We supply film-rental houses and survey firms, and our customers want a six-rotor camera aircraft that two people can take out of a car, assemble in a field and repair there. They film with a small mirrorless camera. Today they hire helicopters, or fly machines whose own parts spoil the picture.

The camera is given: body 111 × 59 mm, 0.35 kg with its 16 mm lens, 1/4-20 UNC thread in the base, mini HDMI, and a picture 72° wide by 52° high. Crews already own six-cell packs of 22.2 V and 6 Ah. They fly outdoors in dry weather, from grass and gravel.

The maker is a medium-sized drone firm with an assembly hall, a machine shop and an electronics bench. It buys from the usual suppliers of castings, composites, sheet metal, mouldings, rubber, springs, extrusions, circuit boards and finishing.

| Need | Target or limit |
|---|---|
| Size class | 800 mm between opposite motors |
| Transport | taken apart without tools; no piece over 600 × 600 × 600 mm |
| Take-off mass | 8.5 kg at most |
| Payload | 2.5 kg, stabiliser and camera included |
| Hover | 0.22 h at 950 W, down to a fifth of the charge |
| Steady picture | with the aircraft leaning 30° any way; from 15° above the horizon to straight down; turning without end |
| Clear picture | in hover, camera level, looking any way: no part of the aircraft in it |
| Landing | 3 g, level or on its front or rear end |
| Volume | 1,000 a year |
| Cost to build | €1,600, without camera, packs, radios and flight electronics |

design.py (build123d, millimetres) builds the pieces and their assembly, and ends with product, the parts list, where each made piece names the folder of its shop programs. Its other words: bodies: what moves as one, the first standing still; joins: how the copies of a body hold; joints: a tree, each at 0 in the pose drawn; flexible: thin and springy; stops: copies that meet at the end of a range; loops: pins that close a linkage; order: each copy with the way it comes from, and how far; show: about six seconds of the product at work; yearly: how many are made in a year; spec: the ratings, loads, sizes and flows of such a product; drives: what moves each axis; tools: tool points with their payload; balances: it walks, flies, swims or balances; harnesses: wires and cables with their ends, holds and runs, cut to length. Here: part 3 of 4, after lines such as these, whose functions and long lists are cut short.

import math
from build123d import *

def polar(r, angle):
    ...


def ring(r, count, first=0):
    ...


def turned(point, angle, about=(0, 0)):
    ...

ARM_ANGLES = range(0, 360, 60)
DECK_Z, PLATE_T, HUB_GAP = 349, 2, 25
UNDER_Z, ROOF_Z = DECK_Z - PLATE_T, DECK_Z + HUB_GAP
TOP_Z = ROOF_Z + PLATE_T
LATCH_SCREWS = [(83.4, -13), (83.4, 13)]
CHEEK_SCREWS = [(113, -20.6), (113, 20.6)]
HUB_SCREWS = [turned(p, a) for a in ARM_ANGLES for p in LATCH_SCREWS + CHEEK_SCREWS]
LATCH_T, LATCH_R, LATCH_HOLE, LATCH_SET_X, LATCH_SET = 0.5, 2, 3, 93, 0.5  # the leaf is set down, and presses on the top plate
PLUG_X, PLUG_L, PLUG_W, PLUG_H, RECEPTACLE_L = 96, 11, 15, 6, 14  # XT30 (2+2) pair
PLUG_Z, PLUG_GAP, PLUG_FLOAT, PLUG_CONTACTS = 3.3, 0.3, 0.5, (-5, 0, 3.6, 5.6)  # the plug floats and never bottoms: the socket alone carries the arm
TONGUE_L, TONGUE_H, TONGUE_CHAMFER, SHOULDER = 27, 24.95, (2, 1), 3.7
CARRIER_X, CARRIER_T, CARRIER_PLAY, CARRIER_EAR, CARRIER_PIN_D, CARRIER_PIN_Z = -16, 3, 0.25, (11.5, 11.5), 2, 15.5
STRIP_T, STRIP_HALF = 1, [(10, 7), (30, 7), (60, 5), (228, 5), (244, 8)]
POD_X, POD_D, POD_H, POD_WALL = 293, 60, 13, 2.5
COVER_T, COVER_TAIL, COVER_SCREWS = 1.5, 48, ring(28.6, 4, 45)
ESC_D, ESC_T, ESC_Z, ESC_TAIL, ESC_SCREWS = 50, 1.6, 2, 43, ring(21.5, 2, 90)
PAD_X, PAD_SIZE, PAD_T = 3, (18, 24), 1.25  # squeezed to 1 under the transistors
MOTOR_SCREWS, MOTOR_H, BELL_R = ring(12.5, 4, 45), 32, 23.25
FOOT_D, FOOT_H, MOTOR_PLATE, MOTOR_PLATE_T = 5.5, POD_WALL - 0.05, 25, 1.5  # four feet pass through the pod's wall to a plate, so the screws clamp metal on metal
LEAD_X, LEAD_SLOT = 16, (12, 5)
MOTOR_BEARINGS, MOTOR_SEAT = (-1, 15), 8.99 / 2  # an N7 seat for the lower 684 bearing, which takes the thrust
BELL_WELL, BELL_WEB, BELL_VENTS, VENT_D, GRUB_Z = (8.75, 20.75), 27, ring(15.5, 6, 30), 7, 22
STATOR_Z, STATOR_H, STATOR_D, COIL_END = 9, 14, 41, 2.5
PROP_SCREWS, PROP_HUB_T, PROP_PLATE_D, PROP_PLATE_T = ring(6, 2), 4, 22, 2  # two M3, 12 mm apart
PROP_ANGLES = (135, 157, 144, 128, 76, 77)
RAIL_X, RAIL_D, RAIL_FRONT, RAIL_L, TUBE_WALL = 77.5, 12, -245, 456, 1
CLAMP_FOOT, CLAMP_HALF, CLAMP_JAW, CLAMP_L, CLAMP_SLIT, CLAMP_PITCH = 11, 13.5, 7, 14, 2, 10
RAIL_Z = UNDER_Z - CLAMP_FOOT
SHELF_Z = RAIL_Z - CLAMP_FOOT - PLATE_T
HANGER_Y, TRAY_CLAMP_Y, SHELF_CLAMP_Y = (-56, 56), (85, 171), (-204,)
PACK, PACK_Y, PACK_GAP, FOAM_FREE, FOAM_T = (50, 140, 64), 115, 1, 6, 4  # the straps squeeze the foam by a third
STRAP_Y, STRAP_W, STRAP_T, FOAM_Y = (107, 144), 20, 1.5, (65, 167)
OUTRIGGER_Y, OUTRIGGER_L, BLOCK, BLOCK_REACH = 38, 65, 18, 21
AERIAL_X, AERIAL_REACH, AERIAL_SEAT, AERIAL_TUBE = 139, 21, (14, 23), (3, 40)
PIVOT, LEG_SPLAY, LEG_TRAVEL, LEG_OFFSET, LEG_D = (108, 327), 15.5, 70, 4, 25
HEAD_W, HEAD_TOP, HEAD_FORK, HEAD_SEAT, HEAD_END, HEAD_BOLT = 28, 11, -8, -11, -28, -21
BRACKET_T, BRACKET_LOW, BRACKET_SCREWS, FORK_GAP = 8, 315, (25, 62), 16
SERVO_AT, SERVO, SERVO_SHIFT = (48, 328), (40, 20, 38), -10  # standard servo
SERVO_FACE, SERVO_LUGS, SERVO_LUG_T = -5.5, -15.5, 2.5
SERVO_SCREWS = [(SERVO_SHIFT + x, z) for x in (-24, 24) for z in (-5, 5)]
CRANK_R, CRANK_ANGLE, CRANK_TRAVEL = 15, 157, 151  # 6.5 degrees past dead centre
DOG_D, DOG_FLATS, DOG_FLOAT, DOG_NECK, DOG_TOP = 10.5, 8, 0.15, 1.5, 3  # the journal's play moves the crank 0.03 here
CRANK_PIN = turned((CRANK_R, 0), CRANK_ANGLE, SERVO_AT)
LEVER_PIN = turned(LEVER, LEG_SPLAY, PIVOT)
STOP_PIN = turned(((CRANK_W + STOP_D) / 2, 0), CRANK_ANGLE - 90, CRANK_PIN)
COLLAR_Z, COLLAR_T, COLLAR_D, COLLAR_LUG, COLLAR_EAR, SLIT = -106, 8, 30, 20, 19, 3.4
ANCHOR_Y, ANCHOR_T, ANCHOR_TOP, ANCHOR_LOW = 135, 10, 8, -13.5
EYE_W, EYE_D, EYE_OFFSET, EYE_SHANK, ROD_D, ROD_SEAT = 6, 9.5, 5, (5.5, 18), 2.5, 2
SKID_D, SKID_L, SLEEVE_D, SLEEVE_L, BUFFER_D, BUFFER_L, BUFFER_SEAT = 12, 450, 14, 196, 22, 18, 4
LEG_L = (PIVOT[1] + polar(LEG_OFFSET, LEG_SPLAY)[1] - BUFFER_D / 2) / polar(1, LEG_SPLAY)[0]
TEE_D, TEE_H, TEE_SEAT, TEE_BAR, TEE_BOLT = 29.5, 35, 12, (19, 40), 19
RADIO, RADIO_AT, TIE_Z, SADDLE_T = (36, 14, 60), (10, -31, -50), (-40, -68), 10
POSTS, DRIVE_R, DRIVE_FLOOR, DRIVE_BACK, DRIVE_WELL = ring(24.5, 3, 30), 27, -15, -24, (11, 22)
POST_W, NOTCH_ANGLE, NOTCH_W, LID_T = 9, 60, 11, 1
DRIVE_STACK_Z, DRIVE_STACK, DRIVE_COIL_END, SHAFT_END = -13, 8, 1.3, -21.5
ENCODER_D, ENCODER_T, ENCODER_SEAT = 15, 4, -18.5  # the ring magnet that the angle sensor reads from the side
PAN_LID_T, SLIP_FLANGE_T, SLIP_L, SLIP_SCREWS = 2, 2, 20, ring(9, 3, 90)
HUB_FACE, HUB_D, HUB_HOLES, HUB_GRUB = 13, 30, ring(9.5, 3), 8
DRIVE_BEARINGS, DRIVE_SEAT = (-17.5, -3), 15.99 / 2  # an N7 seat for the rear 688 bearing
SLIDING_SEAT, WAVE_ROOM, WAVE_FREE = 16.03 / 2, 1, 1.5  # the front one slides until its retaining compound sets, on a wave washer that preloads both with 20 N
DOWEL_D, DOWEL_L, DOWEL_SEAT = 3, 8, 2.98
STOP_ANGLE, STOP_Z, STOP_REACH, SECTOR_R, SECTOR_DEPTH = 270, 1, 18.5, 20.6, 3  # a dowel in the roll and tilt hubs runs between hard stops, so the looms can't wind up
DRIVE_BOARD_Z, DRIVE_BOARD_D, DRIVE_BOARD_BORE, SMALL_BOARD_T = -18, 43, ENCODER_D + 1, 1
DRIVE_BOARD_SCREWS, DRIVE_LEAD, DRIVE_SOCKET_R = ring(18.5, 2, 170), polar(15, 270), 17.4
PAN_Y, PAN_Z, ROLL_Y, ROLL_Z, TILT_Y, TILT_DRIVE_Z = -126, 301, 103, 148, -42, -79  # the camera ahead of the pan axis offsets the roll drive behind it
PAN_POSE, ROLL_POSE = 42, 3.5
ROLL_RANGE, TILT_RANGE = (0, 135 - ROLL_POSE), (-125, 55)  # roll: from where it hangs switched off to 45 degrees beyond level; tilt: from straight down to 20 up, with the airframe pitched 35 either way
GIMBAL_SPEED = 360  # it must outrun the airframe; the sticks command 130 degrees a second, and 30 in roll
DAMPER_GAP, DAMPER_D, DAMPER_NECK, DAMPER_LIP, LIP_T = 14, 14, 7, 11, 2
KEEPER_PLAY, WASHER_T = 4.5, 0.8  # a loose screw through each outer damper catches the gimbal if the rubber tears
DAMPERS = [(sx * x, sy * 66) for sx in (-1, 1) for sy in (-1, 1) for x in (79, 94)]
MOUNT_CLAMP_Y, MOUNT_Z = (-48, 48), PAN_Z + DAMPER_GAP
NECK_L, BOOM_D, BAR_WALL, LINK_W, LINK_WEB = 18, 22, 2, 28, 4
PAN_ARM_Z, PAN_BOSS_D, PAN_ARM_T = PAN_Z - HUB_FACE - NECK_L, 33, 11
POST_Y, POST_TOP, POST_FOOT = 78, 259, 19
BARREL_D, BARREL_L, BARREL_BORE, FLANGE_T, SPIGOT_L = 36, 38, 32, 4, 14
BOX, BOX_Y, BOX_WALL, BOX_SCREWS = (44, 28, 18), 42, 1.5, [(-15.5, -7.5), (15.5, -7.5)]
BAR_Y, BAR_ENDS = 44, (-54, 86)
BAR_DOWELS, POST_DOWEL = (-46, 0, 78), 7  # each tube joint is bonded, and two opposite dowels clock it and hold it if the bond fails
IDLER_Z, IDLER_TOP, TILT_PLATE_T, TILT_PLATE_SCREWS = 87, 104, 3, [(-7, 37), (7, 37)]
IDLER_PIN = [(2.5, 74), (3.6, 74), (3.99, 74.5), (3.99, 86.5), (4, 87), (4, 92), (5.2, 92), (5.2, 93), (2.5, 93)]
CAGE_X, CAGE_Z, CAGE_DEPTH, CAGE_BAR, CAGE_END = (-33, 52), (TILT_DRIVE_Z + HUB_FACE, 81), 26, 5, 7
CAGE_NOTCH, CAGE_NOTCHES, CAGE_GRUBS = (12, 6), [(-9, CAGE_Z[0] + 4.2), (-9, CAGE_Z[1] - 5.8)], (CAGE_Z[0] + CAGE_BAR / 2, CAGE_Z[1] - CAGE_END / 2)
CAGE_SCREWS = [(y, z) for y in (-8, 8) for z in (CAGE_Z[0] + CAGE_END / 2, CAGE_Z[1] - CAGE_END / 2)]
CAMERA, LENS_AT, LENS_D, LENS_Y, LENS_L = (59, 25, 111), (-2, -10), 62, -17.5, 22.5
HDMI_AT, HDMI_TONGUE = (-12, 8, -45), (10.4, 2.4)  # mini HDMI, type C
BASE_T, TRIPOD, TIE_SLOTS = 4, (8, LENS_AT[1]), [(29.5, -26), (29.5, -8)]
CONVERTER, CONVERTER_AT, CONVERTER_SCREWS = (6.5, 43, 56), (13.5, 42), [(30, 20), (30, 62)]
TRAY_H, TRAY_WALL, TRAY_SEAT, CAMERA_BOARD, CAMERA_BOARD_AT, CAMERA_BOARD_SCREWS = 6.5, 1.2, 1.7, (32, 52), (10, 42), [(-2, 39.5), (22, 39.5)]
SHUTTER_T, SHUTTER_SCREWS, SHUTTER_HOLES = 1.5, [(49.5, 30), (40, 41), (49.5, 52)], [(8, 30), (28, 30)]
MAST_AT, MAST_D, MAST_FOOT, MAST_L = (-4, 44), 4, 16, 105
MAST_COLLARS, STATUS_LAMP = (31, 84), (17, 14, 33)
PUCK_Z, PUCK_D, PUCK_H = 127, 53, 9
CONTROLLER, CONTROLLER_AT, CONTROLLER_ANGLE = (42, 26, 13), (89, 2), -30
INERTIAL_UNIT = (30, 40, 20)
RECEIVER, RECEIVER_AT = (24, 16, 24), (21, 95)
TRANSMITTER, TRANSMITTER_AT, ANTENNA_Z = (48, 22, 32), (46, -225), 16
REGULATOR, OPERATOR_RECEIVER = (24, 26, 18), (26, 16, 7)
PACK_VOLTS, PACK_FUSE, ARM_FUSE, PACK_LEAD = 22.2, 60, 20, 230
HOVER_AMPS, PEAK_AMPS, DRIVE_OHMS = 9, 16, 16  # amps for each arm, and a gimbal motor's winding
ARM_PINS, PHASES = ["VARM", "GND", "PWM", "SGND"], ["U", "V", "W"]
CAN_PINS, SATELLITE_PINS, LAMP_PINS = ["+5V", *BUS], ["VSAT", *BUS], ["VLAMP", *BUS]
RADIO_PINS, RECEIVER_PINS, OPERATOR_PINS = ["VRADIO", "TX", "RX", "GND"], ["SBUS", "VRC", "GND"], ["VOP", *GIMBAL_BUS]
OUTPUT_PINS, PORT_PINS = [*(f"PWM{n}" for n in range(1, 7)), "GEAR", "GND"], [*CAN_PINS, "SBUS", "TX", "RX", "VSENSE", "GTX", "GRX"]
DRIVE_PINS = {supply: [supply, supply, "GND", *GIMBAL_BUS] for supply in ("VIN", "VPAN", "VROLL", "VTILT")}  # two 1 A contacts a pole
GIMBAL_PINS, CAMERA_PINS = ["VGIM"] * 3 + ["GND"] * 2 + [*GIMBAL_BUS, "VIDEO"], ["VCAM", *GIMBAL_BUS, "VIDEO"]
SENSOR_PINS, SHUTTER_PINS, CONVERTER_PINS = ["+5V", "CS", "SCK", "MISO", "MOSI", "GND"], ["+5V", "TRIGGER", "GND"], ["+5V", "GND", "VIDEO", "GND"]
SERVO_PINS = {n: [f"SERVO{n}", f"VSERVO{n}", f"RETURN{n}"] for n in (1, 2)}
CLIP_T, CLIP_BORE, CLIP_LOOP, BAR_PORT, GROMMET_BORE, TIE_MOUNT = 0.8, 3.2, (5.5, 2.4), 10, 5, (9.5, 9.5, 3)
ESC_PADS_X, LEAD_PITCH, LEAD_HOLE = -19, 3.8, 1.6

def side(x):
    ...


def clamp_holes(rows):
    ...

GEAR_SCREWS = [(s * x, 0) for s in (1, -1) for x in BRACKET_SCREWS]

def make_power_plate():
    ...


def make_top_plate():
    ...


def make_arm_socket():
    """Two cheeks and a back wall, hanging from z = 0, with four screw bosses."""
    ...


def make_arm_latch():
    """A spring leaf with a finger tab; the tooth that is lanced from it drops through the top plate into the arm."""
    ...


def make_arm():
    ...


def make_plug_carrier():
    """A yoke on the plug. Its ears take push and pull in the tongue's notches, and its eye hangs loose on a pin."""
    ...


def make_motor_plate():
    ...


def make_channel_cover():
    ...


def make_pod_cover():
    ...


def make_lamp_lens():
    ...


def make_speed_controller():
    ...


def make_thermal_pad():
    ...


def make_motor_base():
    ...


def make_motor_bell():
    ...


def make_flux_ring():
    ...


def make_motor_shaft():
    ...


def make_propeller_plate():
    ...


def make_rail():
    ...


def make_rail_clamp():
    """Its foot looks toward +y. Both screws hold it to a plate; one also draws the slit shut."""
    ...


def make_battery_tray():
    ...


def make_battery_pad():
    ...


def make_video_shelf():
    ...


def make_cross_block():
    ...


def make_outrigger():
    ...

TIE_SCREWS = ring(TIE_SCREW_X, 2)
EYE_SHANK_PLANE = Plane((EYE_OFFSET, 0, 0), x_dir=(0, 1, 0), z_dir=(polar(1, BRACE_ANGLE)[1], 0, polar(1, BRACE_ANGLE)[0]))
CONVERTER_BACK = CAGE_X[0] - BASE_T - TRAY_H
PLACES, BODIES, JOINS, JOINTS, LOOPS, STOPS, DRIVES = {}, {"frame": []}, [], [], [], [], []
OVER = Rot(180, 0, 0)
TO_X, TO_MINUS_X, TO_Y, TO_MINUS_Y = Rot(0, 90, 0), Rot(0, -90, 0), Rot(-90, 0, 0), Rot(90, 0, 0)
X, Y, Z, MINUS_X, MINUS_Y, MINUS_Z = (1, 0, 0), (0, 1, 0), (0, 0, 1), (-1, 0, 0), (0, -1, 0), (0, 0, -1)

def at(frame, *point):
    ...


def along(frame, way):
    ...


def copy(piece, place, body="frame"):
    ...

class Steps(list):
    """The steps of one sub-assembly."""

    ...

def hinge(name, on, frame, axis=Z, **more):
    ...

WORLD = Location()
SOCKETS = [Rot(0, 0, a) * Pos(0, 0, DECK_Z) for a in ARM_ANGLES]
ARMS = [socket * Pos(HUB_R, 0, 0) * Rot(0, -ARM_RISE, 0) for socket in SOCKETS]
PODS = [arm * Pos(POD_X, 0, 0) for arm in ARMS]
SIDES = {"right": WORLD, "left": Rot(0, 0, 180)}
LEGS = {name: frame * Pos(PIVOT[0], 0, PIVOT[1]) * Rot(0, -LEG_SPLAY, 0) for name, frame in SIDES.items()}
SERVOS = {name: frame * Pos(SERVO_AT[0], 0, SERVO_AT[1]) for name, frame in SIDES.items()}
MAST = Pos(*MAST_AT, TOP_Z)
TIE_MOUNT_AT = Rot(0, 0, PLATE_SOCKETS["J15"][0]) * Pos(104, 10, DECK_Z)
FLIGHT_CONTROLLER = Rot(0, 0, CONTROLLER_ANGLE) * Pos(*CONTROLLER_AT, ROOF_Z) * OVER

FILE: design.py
AERIALS = [Pos(s * 92, 58, TOP_Z) * Rot(0, 0, 90 - s * 55) for s in (1, -1)]
VIDEO = Pos(*TRANSMITTER_AT, SHELF_Z + PLATE_T)
VIDEO_REGULATOR = Pos(-RAIL_X - CLAMP_HALF - REGULATOR[0] / 2, SHELF_CLAMP_Y[0], RAIL_Z - 4)
GIMBAL_RECEIVER = Pos(52, TRANSMITTER_AT[1], SHELF_Z) * OVER
MOUNT = Pos(0, PAN_Y, 0)
SLIP_RING = MOUNT * Pos(0, 0, PAN_Z - DRIVE_BACK + PAN_LID_T)
PAN = MOUNT * Rot(0, 0, PAN_POSE)
ROLL = PAN * Pos(0, 0, ROLL_Z) * Rot(0, -ROLL_POSE, 0)
TILT = ROLL * Pos(0, TILT_Y, 0)
PAN_DRIVE = MOUNT * Pos(0, 0, PAN_Z) * OVER
ROLL_DRIVE = PAN * Pos(0, ROLL_Y, ROLL_Z) * TO_MINUS_Y
ROLL_CLIP = ROLL_DRIVE * Pos(*POSTS[0], DRIVE_BACK - LID_T) * Rot(0, 0, 30) * OVER
GROMMET = ROLL * Pos(0, BAR_Y + 9, 0) * TO_Y
TILT_DRIVE = TILT * Pos(0, 0, TILT_DRIVE_Z)
CONTROL_BOX = ROLL_DRIVE * Pos(0, BOX_Y, 0)
SHUTTER = TILT * Pos(0, -CAGE_DEPTH / 2, 0) * TO_MINUS_Y
CAMERA_SENSOR = TILT * Pos(CAGE_X[1], -2, 38) * TO_X
HDMI_PLUG = TILT * Pos(*HDMI_AT) * OVER


def build_motor(n, foot):
    rotor, spun = f"rotor {n}", foot * Rot(0, 0, PROP_ANGLES[n - 1])
    motor, bell = Steps(f"motor {n}"), Steps(f"bell {n}", rotor)
    base = motor.put("Motor base", foot)
    _, lower = motor.unit("Motor bearing outer", "Motor bearing inner", foot * Pos(0, 0, MOTOR_BEARINGS[0]), rotor, MINUS_Z, press=base)
    stator = motor.put("Motor stator", foot, glue=base)
    cap = bell.put("Motor bell", spun)
    shaft = bell.put("Motor shaft", foot, MINUS_Z, press=cap)
    bell.put("Grub screw M3x6", spun * Pos(0, -8, GRUB_Z) * TO_MINUS_Y)
    _, upper = bell.unit("Motor bearing outer", "Motor bearing inner", foot * Pos(0, 0, MOTOR_BEARINGS[1]), rotor, MINUS_Z, on="frame", glue=base)
    flux = bell.put("Flux ring", foot, MINUS_Z, glue=cap)
    magnets = bell.put("Motor magnets", foot, MINUS_Z, glue=flux)
    motor.group(bell, foot)  # a sleeve backs the lower inner ring, so no force passes the balls
    JOINS.extend([race, shaft, "press"] for race in (lower, upper))  # a push fit in the inner rings
    motor.put("Motor shim", foot * Pos(0, 0, -1.2), MINUS_Z, body=rotor)
    motor.put("Motor clip", foot * Pos(0, 0, -1.8), MINUS_X, body=rotor, snap=shaft)
    hinge(rotor, "frame", foot * Pos(0, 0, STATOR_Z), Z if n % 2 else MINUS_Z)
    DRIVES.append({"joint": rotor, "by": [stator, magnets], "rated": 0.3, "peak": 0.5, "speed": 7100 * 6, "brake": False})
    return motor


def build_arm(n):
    frame, pod = ARMS[n - 1], PODS[n - 1]
    arm, plug, lid = Steps(f"arm {n}"), Steps(f"plug {n}"), Steps(f"pod cover {n}")
    moulding = arm.put("Arm", frame)
    arm.group(build_motor(n, pod * Pos(0, 0, POD_H)), pod)
    arm.put("Motor plate", pod * Pos(0, 0, POD_H - POD_WALL - MOTOR_PLATE_T), MINUS_Z)
    arm.screws("Button screw M3x8", pod, MOTOR_SCREWS, POD_H - POD_WALL - MOTOR_PLATE_T, OVER)
    carrier = plug.put("Plug carrier", frame)
    plug.put("Arm plug", SOCKETS[n - 1], MINUS_Z, glue=carrier)
    arm.group(plug, frame, MINUS_Z, 30)
    arm.put("Carrier pin", frame * Pos(-TONGUE_L, 0, CARRIER_PIN_Z) * TO_X, MINUS_Z, 20, press=moulding)
    arm.put("Speed controller", pod * Pos(0, 0, ESC_Z), MINUS_Z)
    arm.screws("Tapping screw 2.2x6.5", pod, ESC_SCREWS, ESC_Z, OVER)
    arm.put("Channel cover", frame * Pos(0, 0, -STRIP_T), MINUS_Z, glue=moulding)
    cover = lid.put("Pod cover", pod * Pos(0, 0, -COVER_T))
    lid.put("Lamp lens", pod, glue=cover)
    lid.put("Thermal pad", pod * Pos(PAD_X, 0, 0), glue=cover)
    arm.group(lid, pod, MINUS_Z)
    arm.screws("Tapping screw 2.2x6.5", pod, COVER_SCREWS, -COVER_T, OVER)
    return arm


def fit_propeller(order, n):
    seat, rotor = PODS[n - 1] * Pos(0, 0, POD_H + MOTOR_H) * Rot(0, 0, PROP_ANGLES[n - 1]), f"rotor {n}"
    order.put("Propeller CCW" if n % 2 else "Propeller CW", seat, body=rotor)
    order.put("Propeller plate", seat * Pos(0, 0, PROP_HUB_T), body=rotor)
    order.screws("Button screw M3x12", seat, PROP_SCREWS, PROP_HUB_T + PROP_PLATE_T, body=rotor)


def build_retract(name):
    frame, servo, crank = SIDES[name], SERVOS[name], f"{name} crank"
    retract, horn = Steps(f"{name} retract"), servo * Rot(0, -CRANK_ANGLE, 0)
    bracket = retract.put("Gear bracket", frame)
    retract.put("Pivot bush", LEGS[name] * TO_Y, press=bracket)
    retract.put("Crank bush", servo * TO_Y, press=bracket)
    pin = retract.put("Stop pin", frame * Pos(STOP_PIN[0], -3, STOP_PIN[1]) * TO_Y, press=bracket)
    lever = retract.put("Crank", horn, Y, body=crank)
    case = retract.put("Servo case", servo, MINUS_Y)
    output = copy("Servo output", horn, crank)
    retract[-1]["put"].append(output)
    for x, z in SERVO_SCREWS:
        retract.put("Servo spacer", servo * Pos(x, SERVO_LUGS, z) * TO_Y, X if x > 0 else MINUS_X, 15)
    retract.screws("Cap screw M3x20", servo * TO_MINUS_Y, SERVO_SCREWS, SERVO_LUG_T - SERVO_LUGS, travel=45)
    retract.put("Servo dog", horn * TO_Y, body=crank)
    retract.put("Button screw M3x8", horn * Pos(0, DOG_TOP, 0) * TO_Y, body=crank)
    hinge(crank, "frame", servo, MINUS_Y, range=[0, CRANK_TRAVEL])
    STOPS.append({"joint": crank, "at": 0, "between": [lever, pin]})
    DRIVES.append({"joint": crank, "by": [case, output], "rated": 1, "peak": 2, "speed": 40, "brake": False})
    return retract

def build_rail(name):
    frame, x = SIDES[name], RAIL_X if name == "right" else -RAIL_X
    rail = Steps(f"{name} rail")
    bar = rail.put("Rail", Pos(x, RAIL_FRONT, RAIL_Z) * TO_Y)
    rail.group(build_retract(name), WORLD, Y, 260)
    if name == "right":
        rail.put("Cross block", Pos(x, OUTRIGGER_Y, RAIL_Z), Y, 220)
        rail.put("Grub screw M3x4", Pos(x, OUTRIGGER_Y, RAIL_Z - RAIL_D / 2 - 4) * OVER)
    stations = [(y, TO_MINUS_Y) for y in HANGER_Y] + [(y, TO_Y) for y in (*TRAY_CLAMP_Y, *SHELF_CLAMP_Y, *(PAN_Y + y for y in MOUNT_CLAMP_Y))]
    stations += [(s * (ANCHOR_Y + ANCHOR_T / 2), None) for s in (1, -1)]
    for y, turn in sorted(stations, key=lambda station: abs(station[0])):
        place = Pos(x, y, RAIL_Z) * frame
        if turn:
            rail.put("Rail clamp", place * turn, travel=220, clamp=bar)
        else:
            rail.put("Brace anchor", place, travel=220, clamp=bar)
        rail[-1]["from"] = Y if y > 0 else MINUS_Y
        if not turn:
            rail.put("Cap screw M3x25", place * Pos(CLAMP_PITCH, 0, ANCHOR_LOW) * OVER)
            rail.put("Clamp knob", place * Pos(CLAMP_PITCH, 0, ANCHOR_TOP))
    return rail


def build_leg(name):
    frame, body = LEGS[name], f"{name} leg"
    axis = frame * Pos(LEG_OFFSET, 0, 0)
    foot, collar = axis * Pos(0, 0, -LEG_L), axis * Pos(0, 0, COLLAR_Z)
    leg = Steps(body, body)
    head = leg.put("Leg head", frame)
    strut = leg.put("Leg tube", axis * Pos(0, 0, HEAD_SEAT) * OVER, glue=head)
    leg.put("Button screw M3x35", axis * Pos(HEAD_W / 2 - 0.1, 0, HEAD_BOLT) * TO_X)
    leg.put("Lock nut M3", axis * Pos(-HEAD_W / 2 + 0.1, 0, HEAD_BOLT) * TO_MINUS_X)
    leg.put("Leg collar", collar, MINUS_Z, 240, clamp=strut)
    leg.put("Cap screw M3x12", collar * Pos(COLLAR_EAR, -6, 0) * TO_MINUS_Y)
    tee = leg.put("Tee", foot, MINUS_Z, glue=strut)
    leg.put("Cap screw M3x35", foot * Pos(TEE_D / 2 + 0.5, 0, TEE_BOLT) * TO_X)
    leg.put("Lock nut M3", foot * Pos(-TEE_D / 2 - 0.5, 0, TEE_BOLT) * TO_MINUS_X)
    sleeve = leg.put("Skid sleeve", foot * Pos(0, -SLEEVE_L / 2, 0) * TO_Y, travel=140, glue=tee)
    skid = leg.put("Skid", foot * Pos(0, -SKID_L / 2, 0) * TO_Y, travel=340, glue=sleeve)
    for turn in (TO_Y, TO_MINUS_Y):
        leg.put("Skid ring", foot * turn * Pos(0, 0, SLEEVE_L / 2), travel=140, press=skid)
        leg.put("Skid buffer", foot * turn * Pos(0, 0, SKID_L / 2 - BUFFER_SEAT), press=skid)
    if name == "left":
        saddles = [leg.put("Radio saddle", axis * Pos(0, 0, z - SADDLE_T / 2), MINUS_Y, glue=strut) for z in TIE_Z]
        radio = leg.put("Data radio", frame * Pos(*RADIO_AT), MINUS_Y, glue=saddles[0])
        leg[-1]["put"].append(copy("Radio aerial", frame * Pos(-2, RADIO_AT[1], RADIO_AT[2] - RADIO[2] / 2 - 0.15) * Rot(0, 2.2, 0), body))
        for z in TIE_Z:
            tie = copy("Radio tie", axis * Pos(0, 0, z), body)
            leg.append({"put": [tie], "in_place": "tied"})
            JOINS.extend([[tie, strut, "tie"], [tie, radio, "tie"]])
    return leg


def fit_leg(order, name):
    frame, leg, crank, link = LEGS[name], f"{name} leg", f"{name} crank", f"{name} link"
    order.group(build_leg(name), frame, MINUS_Z)
    pin = order.put("Pivot pin", frame * Pos(0, -HEAD_W / 2, 0) * TO_MINUS_Y, travel=32, body=leg)
    order.put("Pivot clip", frame * Pos(0, HEAD_W / 2 + 0.15, 0) * TO_Y * Rot(0, 0, 215), MINUS_X, 30, leg, snap=pin)
    toward = Vector(COLLAR_LUG - LEG_OFFSET, 0, -COLLAR_Z)
    for s in (1, -1):
        low = frame * Plane((LEG_OFFSET - COLLAR_LUG, s * (COLLAR_T + EYE_W) / 2, COLLAR_Z), toward, (0, s, 0)).location
        high = frame * Plane((0, s * (ANCHOR_Y - EYE_W / 2 - 0.1), 0), -toward, (0, -s, 0)).location
        brace = Steps(f"{name} brace {'a' if s > 0 else 'b'}", leg)
        rod = brace.put("Brace rod", low * EYE_SHANK_PLANE.location * Pos(0, 0, ROD_SEAT + 0.5))
        for eye in (low, high):
            brace.put("Brace eye", eye, tuple(-EYE_SHANK_PLANE.z_dir), glue=rod)
        order.group(brace, frame, (-1, 0, -2), 25)
        order.put("Eye bush", high * Pos(0, 0, -EYE_W / 2 - 0.1), travel=10)
        order.put("Cap screw M3x16", high * Pos(0, 0, EYE_W / 2 + 0.9), travel=20)
        order.put("Collar bush", low * Pos(0, 0, EYE_W / 2 - 3.4), travel=8, body=leg)
    order.put("Cap screw M3x30", low * Pos(0, 0, -COLLAR_T - 1.5 * EYE_W - 0.8) * OVER, travel=32, body=leg)
    order.put("Lock nut M3", low * Pos(0, 0, EYE_W / 2 + 0.8), travel=10, body=leg)
    ends = [SIDES[name] * Pos(x, HEAD_W / 2, z) for x, z in (CRANK_PIN, LEVER_PIN)]
    slope = math.degrees(math.atan2(CRANK_PIN[1] - LEVER_PIN[1], LEVER_PIN[0] - CRANK_PIN[0]))
    order.put("Link", ends[0] * Rot(0, slope, 0) * Pos(0, 0.2, 0) * TO_Y, travel=10, body=link)
    for end, body in zip(ends, (crank, leg)):
        order.put("Link bush", end * TO_Y, travel=10, body=body)
        order.put("Cap screw M4x10", end * TO_Y * Pos(0, 0, 4.2), travel=15, body=body)
    hinge(leg, "frame", frame, MINUS_Y, range=[-0.3, LEG_TRAVEL])  # it dips at dead centre; the crank's stop holds it down, and the servo holds it up
    hinge(link, crank, ends[0] * Pos(0, 1.7, 0), MINUS_Y)
    LOOPS.append({"between": [link, leg], "at": at(ends[1], 0, 1.7, 0), "axis": Y})


def fit_outrigger(order):
    end = Pos(AERIAL_X, OUTRIGGER_Y, RAIL_Z)
    bar = order.put("Outrigger", end * Pos(10 - OUTRIGGER_L, 0, 0) * TO_X, travel=20, glue="Cross block-1")
    bracket = order.put("Aerial bracket", end, X, 15, glue=bar)
    order.put("Aerial tube", end * Pos(AERIAL_REACH, 0, AERIAL_SEAT[0]), glue=bracket)


def build_top_deck():
    deck = Steps("top deck")
    plate = deck.put("Top plate", Pos(0, 0, ROOF_Z))
    base = deck.put("Mast base", MAST)
    deck.put("Button screw M3x8", MAST * Pos(0, 0, -PLATE_T) * OVER)
    mast = deck.put("Mast", MAST * Pos(0, 0, MAST_FOOT), glue=base)
    deck.put("Mast collar", MAST * Pos(0, 0, MAST_COLLARS[0]), travel=100, glue=mast)
    deck.put("Status lamp", MAST * Pos(0, 0, MAST_COLLARS[0] + 10), travel=100, glue=mast)
    deck.put("Mast collar", MAST * Pos(0, 0, MAST_COLLARS[1]) * OVER, MINUS_Z, 60, glue=mast)
    seat = deck.put("Puck seat", MAST * Pos(0, 0, PUCK_Z), glue=mast)
    deck.put("Satellite receiver", MAST * Pos(0, 0, PUCK_Z), glue=seat)
    deck.put("Flight controller", FLIGHT_CONTROLLER, glue=plate)
    deck.put("Radio receiver", Pos(*RECEIVER_AT, TOP_Z), glue=plate)
    for aerial in AERIALS:
        deck.put("Receiver aerial", aerial, glue=plate)
    return deck


def build_drive(name, on, fixed, turning):
    drive, rotor = Steps(f"{name} drive", on), Steps(f"{name} rotor", name)
    housing = drive.put("Drive housing", fixed)
    _, rear = drive.unit("Drive bearing outer", "Drive bearing inner", fixed * Pos(0, 0, DRIVE_BEARINGS[0]), name, MINUS_Z, press=housing)
    stator = drive.put("Drive stator", fixed, glue=housing)
    shaft = drive.put("Drive shaft", turning, MINUS_Z, 50, name)
    drive.put("Bearing spacer", turning, body=name)
    drive.put("Wave washer", fixed * Pos(0, 0, DRIVE_BEARINGS[1] - WAVE_ROOM))
    _, fore = drive.unit("Drive bearing outer", "Drive bearing inner", fixed * Pos(0, 0, DRIVE_BEARINGS[1]), name, glue=housing)
    JOINS.extend([race, shaft, "press"] for race in (rear, fore))  # a push fit in the inner rings
    drive.put("Drive shim", turning * Pos(0, 0, 2), body=name)
    hub = rotor.put("Drive hub", turning, press=shaft)
    magnets = rotor.put("Drive rotor", turning, MINUS_Z, glue=hub)
    if name != "pan":
        dowel = rotor.put("Dowel", turning * Rot(0, 0, STOP_ANGLE) * Pos(STOP_REACH - DOWEL_L, 0, STOP_Z) * TO_X, travel=12, press=hub)
        plate, travel = ("Roll barrel-1", ROLL_RANGE) if name == "roll" else ("Tilt plate-1", TILT_RANGE)
        STOPS.extend({"joint": name, "at": angle, "between": [dowel, plate]} for angle in travel)
    drive.group(rotor, fixed)
    drive.put("Grub screw M3x6", turning * Pos(-10, 0, HUB_GRUB) * TO_MINUS_X, body=name)
    drive.put("Encoder magnet", turning * Pos(0, 0, ENCODER_SEAT - ENCODER_T), MINUS_Z, body=name, glue=shaft)
    drive.put("Drive board", fixed * Pos(0, 0, DRIVE_BOARD_Z) * OVER)
    drive.screws("Cap screw M2x4", fixed, DRIVE_BOARD_SCREWS, DRIVE_BOARD_Z - SMALL_BOARD_T, OVER)
    lid, back = ("Pan cover", DRIVE_BACK - PAN_LID_T) if name == "pan" else ("Drive cover", DRIVE_BACK - LID_T)
    cover = drive.put(lid, fixed * Pos(0, 0, back), MINUS_Z)
    if name == "roll":
        drive.put("Snap bush", fixed * Pos(0, 0, back) * OVER, snap=cover)
        drive.put("Cable clip", ROLL_CLIP)
        drive.put("Button screw M2.5x6", ROLL_CLIP * Pos(0, 0, CLIP_T))
    drive.screws("Button screw M2.5x6", fixed, POSTS[1:] if name == "roll" else POSTS, back, OVER)
    DRIVES.append({"joint": name, "by": [stator, magnets], "rated": 0.12, "peak": 0.3, "speed": GIMBAL_SPEED, "brake": False})
    return drive


def build_mount():
    mount = Steps("gimbal mount")
    lower = mount.put("Damper plate", MOUNT * Pos(0, 0, PAN_Z - PLATE_T))
    mount.group(build_drive("pan", "frame", PAN_DRIVE, PAN * Pos(0, 0, PAN_Z) * Rot(0, 0, -90) * OVER), WORLD)
    mount.screws("Cap screw M2.5x8", PAN_DRIVE, POSTS, PLATE_T)
    mount.unit("Slip ring case", "Slip ring rotor", SLIP_RING, "pan")
    mount.screws("Cap screw M2x4", SLIP_RING, SLIP_SCREWS, SLIP_FLANGE_T)
    JOINS.append(["Slip ring rotor-1", "Drive shaft-1", "glue"])  # soft silicone, which pulls apart for service
    dampers = mount.each("Damper", [MOUNT * Pos(x, y, PAN_Z + DAMPER_GAP / 2) for x, y in DAMPERS])
    upper = mount.put("Mount plate", MOUNT * Pos(0, 0, MOUNT_Z))
    JOINS.extend([damper, plate, "snap"] for damper in dampers for plate in (lower, upper))
    kept, low, high = DAMPERS[1::2], PAN_Z - PLATE_T - LIP_T - KEEPER_PLAY, MOUNT_Z + PLATE_T + LIP_T
    mount.screws("Keeper washer", MOUNT, kept, low, OVER)
    mount.screws("Button screw M3x35", MOUNT, kept, low - WASHER_T, OVER, 40)
    mount.screws("Keeper washer", MOUNT, kept, high)
    mount.screws("Lock nut M3", MOUNT, kept, high + WASHER_T)
    hinge("pan", "frame", MOUNT * Pos(0, 0, PAN_Z + 8))
    return mount


def build_pan_link():
    link, hub = Steps("pan link", "pan"), ROLL * Pos(0, ROLL_Y, 0) * TO_MINUS_Y
    barrel = link.put("Roll barrel", ROLL_DRIVE)
    link.put("Gimbal board", CONTROL_BOX * OVER)
    link.put("Control box", CONTROL_BOX, MINUS_Z)
    link.screws("Tapping screw 2.2x9.5", CONTROL_BOX, BOX_SCREWS, FLANGE_T, travel=14)
    link.group(build_drive("roll", "pan", ROLL_DRIVE, hub), ROLL_DRIVE, MINUS_Z)
    link.screws("Cap screw M2.5x8", ROLL_DRIVE, POSTS, FLANGE_T, travel=45)
    link.put("Gimbal post", PAN * Pos(0, POST_Y, ROLL_Z + POST_FOOT), glue=barrel)
    link.dowels(PAN * Pos(0, POST_Y, ROLL_Z + POST_FOOT + POST_DOWEL), BOOM_D / 2, barrel)
    link.put("Roll neck", hub, body="roll")
    link.screws("Cap screw M3x10", hub, HUB_HOLES, HUB_FACE + 4, travel=70, body="roll")
    hinge("roll", "pan", ROLL_DRIVE * Pos(0, 0, -8), range=ROLL_RANGE)
    return link


def fit_roll_link(link):
    link.body = "roll"
    crossbar = Steps("crossbar", "roll")
    bar = crossbar.put("Crossbar", ROLL * Pos(0, BAR_Y, 0), glue="Roll neck-1")
    crossbar.put("Trim weight", ROLL * Pos(0, BAR_Y, 0), glue=bar)
    crossbar.put("Tube bush", ROLL * Pos(0, BAR_Y, BAR_ENDS[0]) * OVER, press=bar)
    crossbar.put("Grommet", GROMMET, press=bar)
    link.group(crossbar, ROLL, MINUS_Z, 120)
    link.dowels(ROLL * Pos(0, BAR_Y, BAR_DOWELS[1]), BARREL_D / 2 - 1, "Roll neck-1")
    elbow = link.put("Upper elbow", ROLL, Z, 16.5, glue=bar)
    link.dowels(ROLL * Pos(0, BAR_Y, BAR_DOWELS[2]), LINK_W / 2, elbow)
    lower = Steps("lower elbow", "roll")
    lower.put("Tilt plate", TILT_DRIVE)
    lower.group(build_drive("tilt", "roll", TILT_DRIVE, TILT_DRIVE), TILT, MINUS_Z)
    lower.screws("Cap screw M2.5x8", TILT_DRIVE, POSTS, TILT_PLATE_T)
    knee = lower.put("Lower elbow", ROLL, Y, glue=bar)
    lower.screws("Cap screw M3x10", TILT_DRIVE, TILT_PLATE_SCREWS, TILT_PLATE_T)
    lower.put("Camera cage", TILT, body="tilt")
    lower.screws("Cap screw M3x10", TILT, HUB_HOLES, CAGE_Z[0] + CAGE_BAR, body="tilt")
    link.group(lower, ROLL, MINUS_Z)
    link.dowels(ROLL * Pos(0, BAR_Y, BAR_DOWELS[0]), LINK_W / 2, knee)
    idler = Steps("idler pin", "tilt")
    pin = idler.put("Idler pin", TILT)
    _, race = idler.unit("Drive bearing outer", "Drive bearing inner", TILT * Pos(0, 0, IDLER_Z), "tilt", MINUS_Z, on="roll", glue=elbow)
    JOINS.append([race, pin, "press"])  # pushed up to the pin's head on the bench; the two then slide into elbow and cage together
    for mouth in (Pos(0, 0, IDLER_PIN[0][1]) * OVER, Pos(0, 0, IDLER_PIN[-1][1])):
        idler.put("Cable bush", TILT * mouth, press=pin)
    link.group(idler, TILT)
    link.each("Grub screw M3x6", [TILT * Pos(0, -10, z) * TO_MINUS_Y for z in CAGE_GRUBS], body="tilt")
    hinge("tilt", "roll", TILT_DRIVE * Pos(0, 0, -8), range=TILT_RANGE)


def fit_camera(link):
    link.body = "tilt"
    bed = TILT * side(CAGE_X[0] - BASE_T).location
    carrier, shutter = Steps("camera", "tilt"), Steps("shutter", "tilt")
    carrier.put("Camera base", bed)
    carrier.put("Camera tray", bed, MINUS_Z)
    carrier.put("Camera board", bed * Pos(0, 0, -TRAY_SEAT) * OVER)
    carrier.screws("Cap screw M2x6", bed, CAMERA_BOARD_SCREWS, -TRAY_SEAT - SMALL_BOARD_T, OVER)
    carrier.put("Video converter", TILT, MINUS_X)
    carrier.screws("Button screw M3x16", bed, CONVERTER_SCREWS, BASE_T)
    camera = carrier.put("Camera", TILT, X)
    carrier[-1]["put"].append(copy("Lens", TILT * Pos(LENS_AT[0], LENS_Y, LENS_AT[1]) * TO_MINUS_Y, "tilt"))
    carrier.screws("Tripod screw", bed, [TRIPOD], 0, OVER)
    carrier.put("HDMI plug", HDMI_PLUG, travel=8, press=camera)  # the socket's springs hold it
    link.group(carrier, TILT, MINUS_X, 90)
    link.screws("Cap screw M3x10", bed, CAGE_SCREWS, 0, OVER)
    shutter.put("Shutter bracket", SHUTTER)
    shutter.put("Shutter unit", SHUTTER)
    shutter.screws("Button screw M2.5x6", SHUTTER, SHUTTER_HOLES, 0, OVER)
    link.group(shutter, SHUTTER)
    link.screws("Button screw M2.5x6", SHUTTER, SHUTTER_SCREWS, SHUTTER_T)
    link.put("Camera sensor", CAMERA_SENSOR, glue="Camera cage-1")


def build_gimbal():
    gimbal, link = build_mount(), build_pan_link()
    neck = PAN * Pos(0, 0, PAN_ARM_Z)
    fit_roll_link(link)
    link.put("Idler cap", TILT, travel=15, press="Upper elbow-1")
    gimbal.put("Pan neck", neck, MINUS_Z, body="pan")
    gimbal.put("Pan arm", neck, MINUS_Z, body="pan", glue="Gimbal post-1")
    gimbal.screws("Cap screw M3x30", neck, [turned(p, -90) for p in HUB_HOLES], 4 - PAN_ARM_T, OVER, 32, "pan")
    gimbal.group(link, WORLD, MINUS_Z)
    gimbal.body = "pan"
    gimbal.dowels(PAN * Pos(0, POST_Y, POST_TOP - POST_DOWEL), LINK_W / 2, "Pan arm-1")
    fit_camera(gimbal)
    return gimbal


def build_aircraft():
    order = Steps()
    plate = order.put("Power plate", Pos(0, 0, UNDER_Z))
    JOINS.extend([name, plate, "solder"] for name in order.each("Arm receptacle", SOCKETS))
    order.each("Arm socket", [socket * Pos(0, 0, HUB_GAP) for socket in SOCKETS])
    order.screws("Tapping screw 2.9x9.5", WORLD, HUB_SCREWS, UNDER_Z, OVER)
    for name in SIDES:
        order.group(build_rail(name), WORLD, MINUS_Z)
    order.screws("Button screw M3x8", WORLD, GEAR_SCREWS, DECK_Z)
    order.put("Gear tie", Pos(0, 0, BRACKET_LOW - PLATE_T), MINUS_Z)
    order.screws("Button screw M3x8", WORLD, TIE_SCREWS, BRACKET_LOW - PLATE_T, OVER)
    order.screws("Cap screw M3x20", WORLD, clamp_holes(HANGER_Y), DECK_Z, travel=25)
    order.put("Tie mount", TIE_MOUNT_AT, glue=plate)
    order.put("Inertial unit", Pos(0, 0, DECK_Z), glue=plate)
    order.group(build_top_deck(), WORLD)
    order.each("Arm latch", [socket * Pos(0, 0, HUB_GAP + PLATE_T) for socket in SOCKETS])
    for spots, z in ((LATCH_SCREWS, TOP_Z + LATCH_T), (CHEEK_SCREWS, TOP_Z)):
        order.screws("Tapping screw 2.9x9.5", WORLD, [turned(p, a) for a in ARM_ANGLES for p in spots], z, travel=12)
    for piece, rows in (("Battery tray", TRAY_CLAMP_Y), ("Video shelf", SHELF_CLAMP_Y)):
        order.put(piece, Pos(0, 0, SHELF_Z), MINUS_Z)
        order.screws("Cap screw M3x20", WORLD, clamp_holes(rows), SHELF_Z, OVER, 25)
    order.put("Video transmitter", VIDEO, glue="Video shelf-1")
    order.put("Video antenna", VIDEO * Pos(-TRANSMITTER[0] / 2, 0, ANTENNA_Z) * TO_MINUS_X, travel=10)
    order.put("Gimbal receiver", GIMBAL_RECEIVER, glue="Video shelf-1")
    order.put("Video regulator", VIDEO_REGULATOR, MINUS_X, glue="Rail clamp-14")
    for name in SIDES:
        fit_leg(order, name)
    order.group(build_gimbal(), WORLD, MINUS_Z, 40)
    for way in (X, MINUS_X):
        order.each("Mount spacer", [MOUNT * Pos(x, y, MOUNT_Z + PLATE_T) for x, y in clamp_holes(MOUNT_CLAMP_Y) if x * way[0] > 0], way, 50)
    order.screws("Cap screw M3x30", MOUNT, clamp_holes(MOUNT_CLAMP_Y), MOUNT_Z, OVER, 60)
    for y in FOAM_Y:
        order.put("Battery pad", Pos(0, y, SHELF_Z - FOAM_FREE), MINUS_Z, glue="Battery tray-1")
    packs = order.each("Battery", [Pos(s * (PACK[0] + PACK_GAP) / 2, PACK_Y, SHELF_Z - FOAM_T - PACK[2] / 2) for s in (1, -1)], Y, 160)
    for y in STRAP_Y:
        strap = copy("Battery strap", Pos(0, y, SHELF_Z))
        order.append({"put": [strap], "in_place": "tied"})
        JOINS.extend([strap, other, "tie"] for other in (*packs, "Battery tray-1"))
    for n, socket in enumerate(SOCKETS, 1):
        order.group(build_arm(n), socket, X, 50)
        JOINS.append([f"Arm-{n}", f"Arm latch-{n}", "snap"])
    fit_outrigger(order)
    for n in range(1, 7):
        fit_propeller(order, n)
    return order


# ---------------------------------------------------------------- wiring
# VBAT   22.2 V from two packs, each through its XT90 plug (the isolator) and a 60 A fuse: 52 A in hover, 96 A at peak, in the power plate's inner layers.
#        Flight packs have no cut-off of their own: the flight controller reads VSENSE and lands. Their balance leads, which only the charger uses, are not drawn
# VARM   VBAT behind 20 A for each arm: its speed controller, with three leads to its motor (16 A at peak); the flight controller's PWM1 to PWM6 command them.
# +5V    A converter and fuse for the flight controller and the inertial unit; the radio receiver hangs on it behind a resettable fuse.
# +5VA   A second converter and fuse: retract controller, and satellite receiver, status lamp and data radio, each behind a resettable fuse.
# VSERVO A 7.4 V 3 A converter and fuse for each retract servo. The retract controller gives each its own pulse, and finds its stop by the current in RETURN.
# VVID   VBAT behind 1 A: video regulator, and from there 12 V to the video transmitter.
# VPAN   VBAT behind 2 A: pan drive, 1.4 A at peak. The gimbal receiver has its own socket and fuse.
# VGIM   VBAT behind a slow 3.5 A fuse, over three ways of the slip ring for each pole, 2.9 A at peak: the gimbal board, which fuses roll drive, tilt drive and camera board singly.
#        Each drive board holds its motor's bridge and angle sensor. The camera board reads the camera sensor, fires the shutter unit and feeds the video converter.
# CAN    The flight bus stays in hub and mast. The gimbal has its own, GCAN; a gateway on the power plate speaks for it on a serial port of the flight controller.
# Motor leads are threaded through their board before it is seated, then soldered from its open side and clipped.
# There are no brakes and no stop button: a guarded switch on the pilot's transmitter locks the motors, it is not sealed against rain.
# The made boards have programming pads, but their firmware is not part of this design
HARNESSES = []
PLATE = "Power plate-1"
RETURNS = ("GND", "SGND", "RETURN1", "RETURN2")
SUPPLIES = ("PACK1", "PACK2", "VARM", "VGIM", "VPAN", "VROLL", "VTILT", "VCAM", "VOP", "VVID", "VSAT", "VLAMP", "VRADIO", "VRC", "VSERVO1", "VSERVO2", "+5V", "+12V")
COLOURS = {"CANH": "grey", "CANL": "blue", "GCANH": "grey", "GCANL": "blue", "VIDEO": "yellow", "TX": "green", "RX": "white", "GEAR": "brown", "U": "black", "V": "red", "W": "blue"} | dict.fromkeys(RETURNS, "black")


def end(on, by, frame, point, out, row, **more):
    return {"on": on, "by": by, "at": at(frame, *point), "out": along(frame, out), "row": along(frame, row), **more}


def socket_on(board, ref, **more):
    return {"board": board, "ref": ref, **more}


def stuck(on, frame, point, way, by="tape"):
    return {"by": by, "on": on, "at": at(frame, *point), "along": along(frame, way)}


def tied(to, frame, point, way):
    return {"tie": to, "at": at(frame, *point), "along": along(frame, way)}


def led(frame, *points):
    return [at(frame, *point) for point in points]


def cores(nets, amps):
    return [[net, str(pin), str(pin), COLOURS.get(net, "red" if net in SUPPLIES else "orange"), amps if net in (*SUPPLIES, *PHASES, *RETURNS) else 0.02] for pin, net in enumerate(nets, 1)]


def wires(nets, gauge, amps, to="b", skip=0):
    """Pin for pin from end a, after its first `skip` pins."""
    return [[net, f"a.{int(pin) + skip}", f"{to}.{pin}", f"AWG{gauge} {colour} silicone", load] for net, pin, _, colour, load in cores(nets, amps)]


def drive_wires(supply):
    """Half of a drive's 0.6 A at its rated torque runs in each power wire."""
    return [[f"{net}>VIN" if net == supply else net, *rest] for net, *rest in wires(DRIVE_PINS[supply], 30, 0.3)]


def cable(kind, d, nets=()):
    return [{"kind": kind, "d": d, "from": "a", "to": "b", **({"cores": cores(nets, 0.2)} if nets else {"amps": 0.05})}]


def harness(name, after, a, b, via, cover=None, c=None, branch=None, dressed=False, **more):
    """From end a to end b, and by a branch to end c."""
    runs = [["a", *via, "b"]] + ([[*branch, "c"]] if c else [])
    style = {"cover": cover} if cover else {"dressed": True} if dressed else {}
    HARNESSES.append({"name": name, "after": after, "ends": {"a": a, "b": b, **({"c": c} if c else {})}, "runs": [{"via": run, **style} for run in runs], **more})


def wire_arm(n):
    arm, pod, socket, board = ARMS[n - 1], PODS[n - 1], SOCKETS[n - 1], f"Speed controller-{n}"
    cups = [(PLUG_X + PLUG_GAP + PLUG_L, y, PLUG_Z) for y in PLUG_CONTACTS]
    harness(f"Arm {n} feed", f"Carrier pin-{n}", end(f"Arm plug-{n}", "solder", socket, cups[1], X, Y, pins={str(k): at(socket, *cup) for k, cup in enumerate(cups, 1)}), socket_on(board, "J1", out=along(pod, MINUS_X)),
            [116, *led(arm, (30, 0, 6), (70, 0, 5.5)), "root", 131, "tip", 38],
            holds={name: stuck(f"Arm-{n}", arm, (x, 0, 6.1), X, "glue") | {"after": board} for name, x in (("root", 105), ("tip", 235))},
            wires=wires(ARM_PINS, 16, HOVER_AMPS)[:2] + wires(ARM_PINS, 28, 0.02)[2:])
    harness(f"Motor {n} leads", board, end(f"Motor stator-{n}", "lead", pod, (LEAD_X, 0, POD_H + STATOR_Z - COIL_END), MINUS_Z, Y, pitch=LEAD_PITCH), socket_on(board, "J2", out=along(pod, Z)),
            [14], wires=wires(PHASES, 18, 8))


def wire_hub():
    gap = Rot(0, 0, CONTROLLER_ANGLE)
    harness("Right pack lead", "Battery strap-2", end("Battery-1", "lead", WORLD, (14, PACK_Y + PACK[1] / 2, 272), Y, X, pitch=6), socket_on(PLATE, "J1", keyed="either socket serves"),
            [PACK_LEAD, *led(WORLD, (8, 205, 263), (-2, 219, 245), (-2, 239, 256), (8, 230, 306), (12, 190, 348))], dressed=True, wires=wires(["GND", "PACK1"], 10, 3 * HOVER_AMPS))
    pair = Pos(-104, 208, RAIL_Z + 2) * TO_Y  # the left pack unplugs here, and its extension stays tied to the rail
    harness("Left pack extension", "Battery tray-1", {"by": "XT90", "at": at(pair), "out": along(pair, Z), "row": along(pair, X), "mates": "Left pack lead.b"}, socket_on(PLATE, "J2", keyed="either socket serves"),
            [115, *led(WORLD, (-104, 262, 339), (-68, 262, 343)), "rail", 106, *led(WORLD, (-66, 184, 349), (-16, 168, 354))], dressed=True,
            holds={"rail": tied("Rail-2", WORLD, (-RAIL_X + 8, 203, RAIL_Z + 8), MINUS_Y)}, wires=wires(["GND", "PACK2"], 10, 3 * HOVER_AMPS))
    harness("Left pack lead", "Battery strap-2", end("Battery-2", "lead", WORLD, (-37, PACK_Y + PACK[1] / 2, 272), Y, X, pitch=6), {"by": "XT90", "at": at(pair), "out": along(pair, MINUS_Z), "row": along(pair, X), "mates": "Left pack extension.a"},
            [PACK_LEAD, *led(WORLD, (-46, 210, 260), (-86, 198, 234), (-116, 158, 252), (-106, 152, 337))], dressed=True, wires=wires(["GND", "PACK2"], 10, 3 * HOVER_AMPS))
    harness("Controller outputs", "Inertial unit-1", socket_on(PLATE, "J9"), end("Flight controller-1", "JST GH 8", FLIGHT_CONTROLLER, (16, -4, CONTROLLER[2]), Z, MINUS_Y),
            [80, *led(gap, (64, -8, 354), (78, -14, 356), (92, -4, 355))], wires=wires(OUTPUT_PINS, 28, 0.1))
    harness("Controller ports", "Inertial unit-1", socket_on(PLATE, "J10"), end("Flight controller-1", "JST GH 10", FLIGHT_CONTROLLER, (-CONTROLLER[0] / 2, 0, 7), MINUS_X, Y),
            [85, *led(WORLD, (22, -42, 354), (24, -24, 362), (38, -18, 367))], wires=wires(PORT_PINS, 28, 0.4))
    harness("Inertial unit lead", "Inertial unit-1", socket_on(PLATE, "J11"), end("Inertial unit-1", "JST GH 4", WORLD, (0, -INERTIAL_UNIT[1] / 2, DECK_Z + 8), MINUS_Y, MINUS_X),
            [29], "twisted", wires=wires(CAN_PINS, 28, 0.2))
    for name, ref, n in (("right", "J20", 1), ("left", "J21", 2)):
        harness(f"Servo lead {name}", "Inertial unit-1", end(f"Servo case-{n}", "lead", SERVOS[name], (SERVO_SHIFT - SERVO[0] / 2, SERVO_FACE - 33, 0), MINUS_X, Z), socket_on(PLATE, ref, keyed="labelled right and left"),
                [56, *led(SIDES[name], (8, -36, 330), (4.5, -22, 341))], "bonded", wires=wires(SERVO_PINS[n], 24, 1))


def wire_top_deck():
    last = "Arm latch-6"
    harness("Satellite cable", last, end("Satellite receiver-1", "lead", MAST, (*polar(PUCK_D / 2, 260), PUCK_Z + 2.5), (*polar(1, 260), 0), X), socket_on(PLATE, "J12", keyed="either bus socket serves"),
            [165, *led(MAST, (-2, -42, 125), (14, -42, 114), (32, -20, 104), (33, 2, 102), (18, 12, 99), (2, 10, 86)), "mast", 85, *led(MAST, (4, 14, 28))],
            holds={"mast": stuck("Status lamp-1", MAST, (0, 8.6, 60), MINUS_Z)}, cables=cable("4x0.08 cable", 3, SATELLITE_PINS))
    harness("Status lamp cable", last, end("Status lamp-1", "lead", MAST, (11, -3.5, MAST_COLLARS[0] + 22.5), MINUS_Z, X), socket_on(PLATE, "J13", keyed="either bus socket serves"),
            [135, *led(MAST, (14, -6, 36), (18, -22, 26), (2, -34, 27), (-22, -30, 17)), "plate", 90, *led(MAST, (-30, 18, 9), (-17, 23, 17), (-4, 22, 6))],
            holds={"plate": stuck("Top plate-1", MAST, (-35, -4, 1.6), Y)}, cables=cable("4x0.08 cable", 3, LAMP_PINS))
    receiver = Pos(*RECEIVER_AT, TOP_Z)
    harness("Receiver lead", last, socket_on(PLATE, "J14"), end("Radio receiver-1", "JST GH 3", receiver, (-RECEIVER[0] / 2, 0, 10), MINUS_X, Y),
            [50, *led(WORLD, (-1, 78, 376), (-3, 87, 385))], wires=wires(RECEIVER_PINS, 28, 0.1))
    ways = [((8, 8), X, [50, *led(WORLD, (42, 76, 384), (43, 60, 380)), "plate", 35]), ((-6, 18), MINUS_Z, [145, *led(WORLD, (18, 74, 382), (20, 45, 378), (0, 24, 377), (-22, 34, 377), (-34, 52, 377)), "plate", 35])]
    for n, (s, ((x, z), way, via)) in enumerate(zip((1, -1), ways), 1):
        harness(f"Aerial {n} feed", last, end("Radio receiver-1", "U.FL", receiver, (x, -RECEIVER[1] / 2, z), MINUS_Y, Z if way == X else X, exit=way, keyed="either aerial serves"), end(f"Receiver aerial-{n}", "lead", AERIALS[n - 1], (-6, 0, 2), MINUS_X, Y),
                via, holds={"plate": stuck("Top plate-1", WORLD, (s * 54, 52, TOP_Z + 0.65), (s, 0, 0))}, cables=cable("coax", 1.13))
    harness("Data radio lead", "Inertial unit-1", socket_on(PLATE, "J15"), end("Data radio-1", "JST GH 4", LEGS["left"], (2, RADIO_AT[1], RADIO_AT[2] + RADIO[2] / 2), Z, X, after="Link-2"),
            [21, "plate", 90, *led(WORLD, (-114, 55, 351), (-114, 62, 336), (-109, 50, 328), (-109, 35, 323))], "braid",
            holds={"plate": tied("Tie mount-1", TIE_MOUNT_AT, (0, 0, TIE_MOUNT[2] + 1.7), X)}, wires=wires(RADIO_PINS, 28, 0.2))

def wire_nose():
    last, back = "Mount spacer-8", TRANSMITTER[1] / 2
    harness("Video supply", last, socket_on(PLATE, "J16"), end("Video regulator-1", "lead", VIDEO_REGULATOR, (-3, 0, 0), MINUS_Z, X, pitch=3.2),
            [105, *led(WORLD, (-35, -155, 351), (-62, -184, 350)), "clamp", 118, *led(WORLD, (-76, -226, 350), (-90, -233, 344), (-99, -235, 328), (-98, -228, 313), (-102, -212, 312))], dressed=True,
            holds={"clamp": stuck("Rail clamp-14", WORLD, (-68, SHELF_CLAMP_Y[0], RAIL_Z + CLAMP_JAW + 3), MINUS_Y)}, wires=wires(["GND", "VVID"], 16, 0.3))
    harness("Transmitter supply", "Video regulator-1", end("Video regulator-1", "lead", VIDEO_REGULATOR, (4, REGULATOR[1] / 2, 12), Y, Z), end("Video transmitter-1", "JST GH 2", VIDEO, (-8, back, 18), Y, X, keyed="red housing"),
            [80, *led(WORLD, (-92, -185, 344), (-77, -188, 344), (-56, -194, 332)), "left", 44, "right", 45, *led(WORLD, (30, -200, 336))],
            holds={name: stuck("Video shelf-1", WORLD, (x, SHELF_CLAMP_Y[0], SHELF_Z + PLATE_T + 1.2), X) for name, x in (("left", -35), ("right", 8))}, wires=wires(["+12V", "GND"], 26, 0.5))
    harness("Video line", last, socket_on(PLATE, "J19"), end("Video transmitter-1", "JST GH 2", VIDEO, (8, back, 18), Y, X, keyed="yellow housing"),
            [109, *led(WORLD, (34, -150, 350), (52, -190, 345))], "twisted", wires=wires(["VIDEO", "GND"], 28, 0.02))
    harness("Gimbal feed", last, end("Slip ring case-1", "lead", SLIP_RING, (0, 0, SLIP_L), Z, X), socket_on(PLATE, "J17"),
            [45, *led(WORLD, (-1, -125, 356), (-3, -115, 359))], wires=wires(GIMBAL_PINS, 30, 0.45))
    harness("Pan drive feed", last, socket_on(PLATE, "J18"), socket_on("Drive board-1", "J1"),
            [81, *led(WORLD, (10, -128, 351), (16, -152, 340), (19, -159, 326))], "twisted", wires=drive_wires("VPAN"))
    harness("Gimbal receiver lead", last, socket_on(PLATE, "J22"), end("Gimbal receiver-1", "JST GH 4", GIMBAL_RECEIVER, (-4, -OPERATOR_RECEIVER[1] / 2, 3.5), MINUS_Y, X),
            [112, *led(WORLD, (22, -135, 346), (42, -180, 324), (48, -198, 320))], "twisted", wires=wires(OPERATOR_PINS, 28, 0.02))
    harness("Gimbal aerial", last, end("Gimbal receiver-1", "lead", GIMBAL_RECEIVER, (4, 5, OPERATOR_RECEIVER[2]), Z, X), {"by": "open", "at": [29, -233, 231], "out": Z},
            [92, *led(WORLD, (45, -232, 289), (34, -233, 262))], cables=cable("white coax", 1.37))


def wire_gimbal():
    for n, (name, frame) in enumerate((("Pan", PAN_DRIVE), ("Roll", ROLL_DRIVE), ("Tilt", TILT_DRIVE)), 1):
        harness(f"{name} motor leads", f"Drive board-{n}", end(f"Drive stator-{n}", "lead", frame, (*DRIVE_LEAD, DRIVE_STACK_Z - DRIVE_COIL_END), MINUS_Z, X, pitch=1.7), socket_on(f"Drive board-{n}", "J2", out=along(frame, Z)),
                [3.2], wires=wires(PHASES, 28, 0.7))
    harness("Pan loom", "Camera sensor-1", end("Slip ring rotor-1", "lead", PAN, (0, 0, PAN_Z + 17), MINUS_Z, X, pins={str(k): at(PAN, *p, PAN_Z + 17) for k, p in enumerate(ring(1.3, len(GIMBAL_PINS)), 1)}), socket_on("Gimbal board-1", "J1", fitted_in_place=True),
            [79, *led(PAN, (0, 0, 300), (0, 0, 285), (0, 7, 277), (0, 21, 277)), "arm", 123, *led(PAN, (0, 52, 271), (0, 72, 262), (0, 78, 240), (0, 80, 220), (0, 89, 214), (-6, 101, 213))],
            holds={"arm": stuck("Pan arm-1", PAN, (0, 38, PAN_ARM_Z + 1.6), Y)}, wires=wires(GIMBAL_PINS, 30, 0.45))
    harness("Roll drive feed", "Gimbal post-1", socket_on("Gimbal board-1", "J2", keyed="either end serves"), socket_on("Drive board-2", "J1"),
            [66, *led(PAN, (6, 109, 211), (9, 121, 209), (15, 125, 196), (17, 124, 180))], "twisted", wires=drive_wires("VROLL"))
    board, converter, middle, last = "Camera board-1", "Video converter-1", CONVERTER_BACK - CONVERTER[0] / 2, "Camera sensor-1"
    harness("Roll loom", "@idler pin", socket_on("Gimbal board-1", "J3"), socket_on("Drive board-3", "J1", fitted_in_place=True),
            [68, *led(PAN, (32, 109, 190), (36, 123, 172)), "cover", 110, *led(PAN, (7, 136, 152), (0, 132, 148), (0, 121, 148), (0, 89, 148)), "bar", 88,
             *led(ROLL, (0, 44, -10), (0, 42, -50)), "lower", 73, *led(ROLL, (8, 24, -88), (18, 6, -97), (19, -9, -99.5))], None,
            socket_on(board, "J1", fitted_in_place=True, after=last),
            ["bar", 149, *led(ROLL, (0, 44, 14), (0, 44, 56), (0, 42.5, 83), (0, 38, 89), (0, 30, 94), (0, 13, 106)), "upper", 97, *led(TILT, (0, 10, 107), (0, 2, 104), (0, 0, 93), (0, 0, 75), (-6, -3, 69.5)), "cage", 35, *led(TILT, (-34, -16, 71), (-42, -19, 65))],
            holds={"cover": {"by": "Cable clip-1", "at": at(ROLL_CLIP, 0, *CLIP_LOOP), "along": along(ROLL_CLIP, MINUS_X)}, "bar": stuck("Grommet-1", GROMMET, (0, 0, -1), MINUS_Z, "glue"),
                   "lower": stuck("Lower elbow-1", ROLL, (0, 27.4, -73), MINUS_Z), "upper": tied("Upper elbow-1", ROLL, (0, -6, IDLER_TOP + 1.2), MINUS_Y),
                   "cage": tied("Camera cage-1", TILT, (-24, -8, CAGE_Z[1] - CAGE_END - 1.2), MINUS_X)},
            wires=drive_wires("VTILT") + wires(CAMERA_PINS, 30, 0.15, "c", len(DRIVE_PINS["VTILT"])))
    harness("Camera sensor lead", last, socket_on(board, "J3"), end("Camera sensor-1", "lead", TILT, (CAGE_X[1] + 3, 2, 47.5), Z, Y),
            [34, *led(TILT, (-36, 18, 79)), "left", 49, "right", 53, *led(TILT, (50, 15, 72), (56, 8, 60))],
            holds={name: stuck("Camera cage-1", TILT, (x, CAGE_DEPTH / 2 + 1.3, 78.5), X) for name, x in (("left", -16), ("right", 32))}, wires=wires(SENSOR_PINS, 30, 0.02))
    harness("Shutter lead", last, socket_on(board, "J2"), end("Shutter unit-1", "lead", TILT, (3, -19, 52), MINUS_X, Z),
            [55, *led(TILT, (-37, -18, 49), (-20, -18, 54))], "sleeve", wires=wires(SHUTTER_PINS, 30, 0.04))
    harness("Converter lead", last, end(converter, "lead", TILT, (middle, 5, 14), MINUS_Z, Y), socket_on(board, "J4"),
            [28, *led(TILT, (-45, 10, 4))], wires=wires(CONVERTER_PINS, 30, 0.4))
    harness("Camera cable", last, end("Camera-1", "HDMI", TILT, (-18, 15, -50), Y, X, drawn="HDMI plug-1"), end(converter, "lead", TILT, (CONVERTER_BACK - 1.5, 32, 14), MINUS_Z, Y),
            [68, *led(TILT, (-21, 31, -56), (-35, 39, -52)), "lower", 18, "upper", 23.5],
            holds={name: tied("Camera base-1", TILT, (CAGE_X[0] - BASE_T - 1.3, y + 3.5, z), Z) for name, (y, z) in zip(("lower", "upper"), TIE_SLOTS)}, cables=cable("micro-coax HDMI cable", 2.2))


def wire_aircraft():
    for n in range(1, 7):
        wire_arm(n)
    wire_hub()
    wire_top_deck()
    wire_nose()
    wire_gimbal()
    return HARNESSES


def copies(piece, shape):
    return [place * shape for place in PLACES[piece]]


def thread(male, d, pitch, start, end):
    return {"male": male, "d": d, "pitch": pitch, "from": start, "to": end}


def rotors(angle):
    return {f"rotor {n}": angle for n in range(1, 7)}


ORDER = build_aircraft()
ALLOY, HARD_ALLOY, NYLON = "aluminium 6061-T6", "aluminium 7075-T6", "PA6-GF30"
LAMINATE = "phenolic laminate"
BLACK, GUNMETAL, PLASTIC, RUBBER = "#1b1b1d anodised aluminium", "#2a2f38 anodised aluminium", "#1e1e20 plastic", "black rubber"

if __name__ == "__main__":
    assembly = Compound(children=[
        *copies("Power plate", make_power_plate()),  # Power plate
        *copies("Top plate", make_top_plate()),  # Top plate
        *copies("Arm socket", make_arm_socket()),  # Arm socket
        *copies("Arm latch", make_arm_latch()),  # Arm latch
        *copies("Arm", make_arm()),  # Arm
        *copies("Plug carrier", make_plug_carrier()),  # Plug carrier
        *copies("Motor plate", make_motor_plate()),  # Motor plate
        *copies("Channel cover", make_channel_cover()),  # Channel cover
        *copies("Pod cover", make_pod_cover()),  # Pod cover
        *copies("Lamp lens", make_lamp_lens()),  # Lamp lens
        *copies("Speed controller", make_speed_controller()),  # Speed controller
        *copies("Thermal pad", make_thermal_pad()),  # Thermal pad
        *copies("Motor base", make_motor_base()),  # Motor base
        *copies("Motor bell", make_motor_bell()),  # Motor bell
        *copies("Flux ring", make_flux_ring()),  # Flux ring
        *copies("Motor shaft", make_motor_shaft()),  # Motor shaft
        *copies("Propeller plate", make_propeller_plate()),  # Propeller plate
        *copies("Rail", make_rail()),  # Rail
        *copies("Rail clamp", make_rail_clamp()),  # Rail clamp
        *copies("Battery tray", make_battery_tray()),  # Battery tray
        *copies("Battery pad", make_battery_pad()),  # Battery pad
        *copies("Video shelf", make_video_shelf()),  # Video shelf
        *copies("Cross block", make_cross_block()),  # Cross block
        *copies("Outrigger", make_outrigger()),  # Outrigger
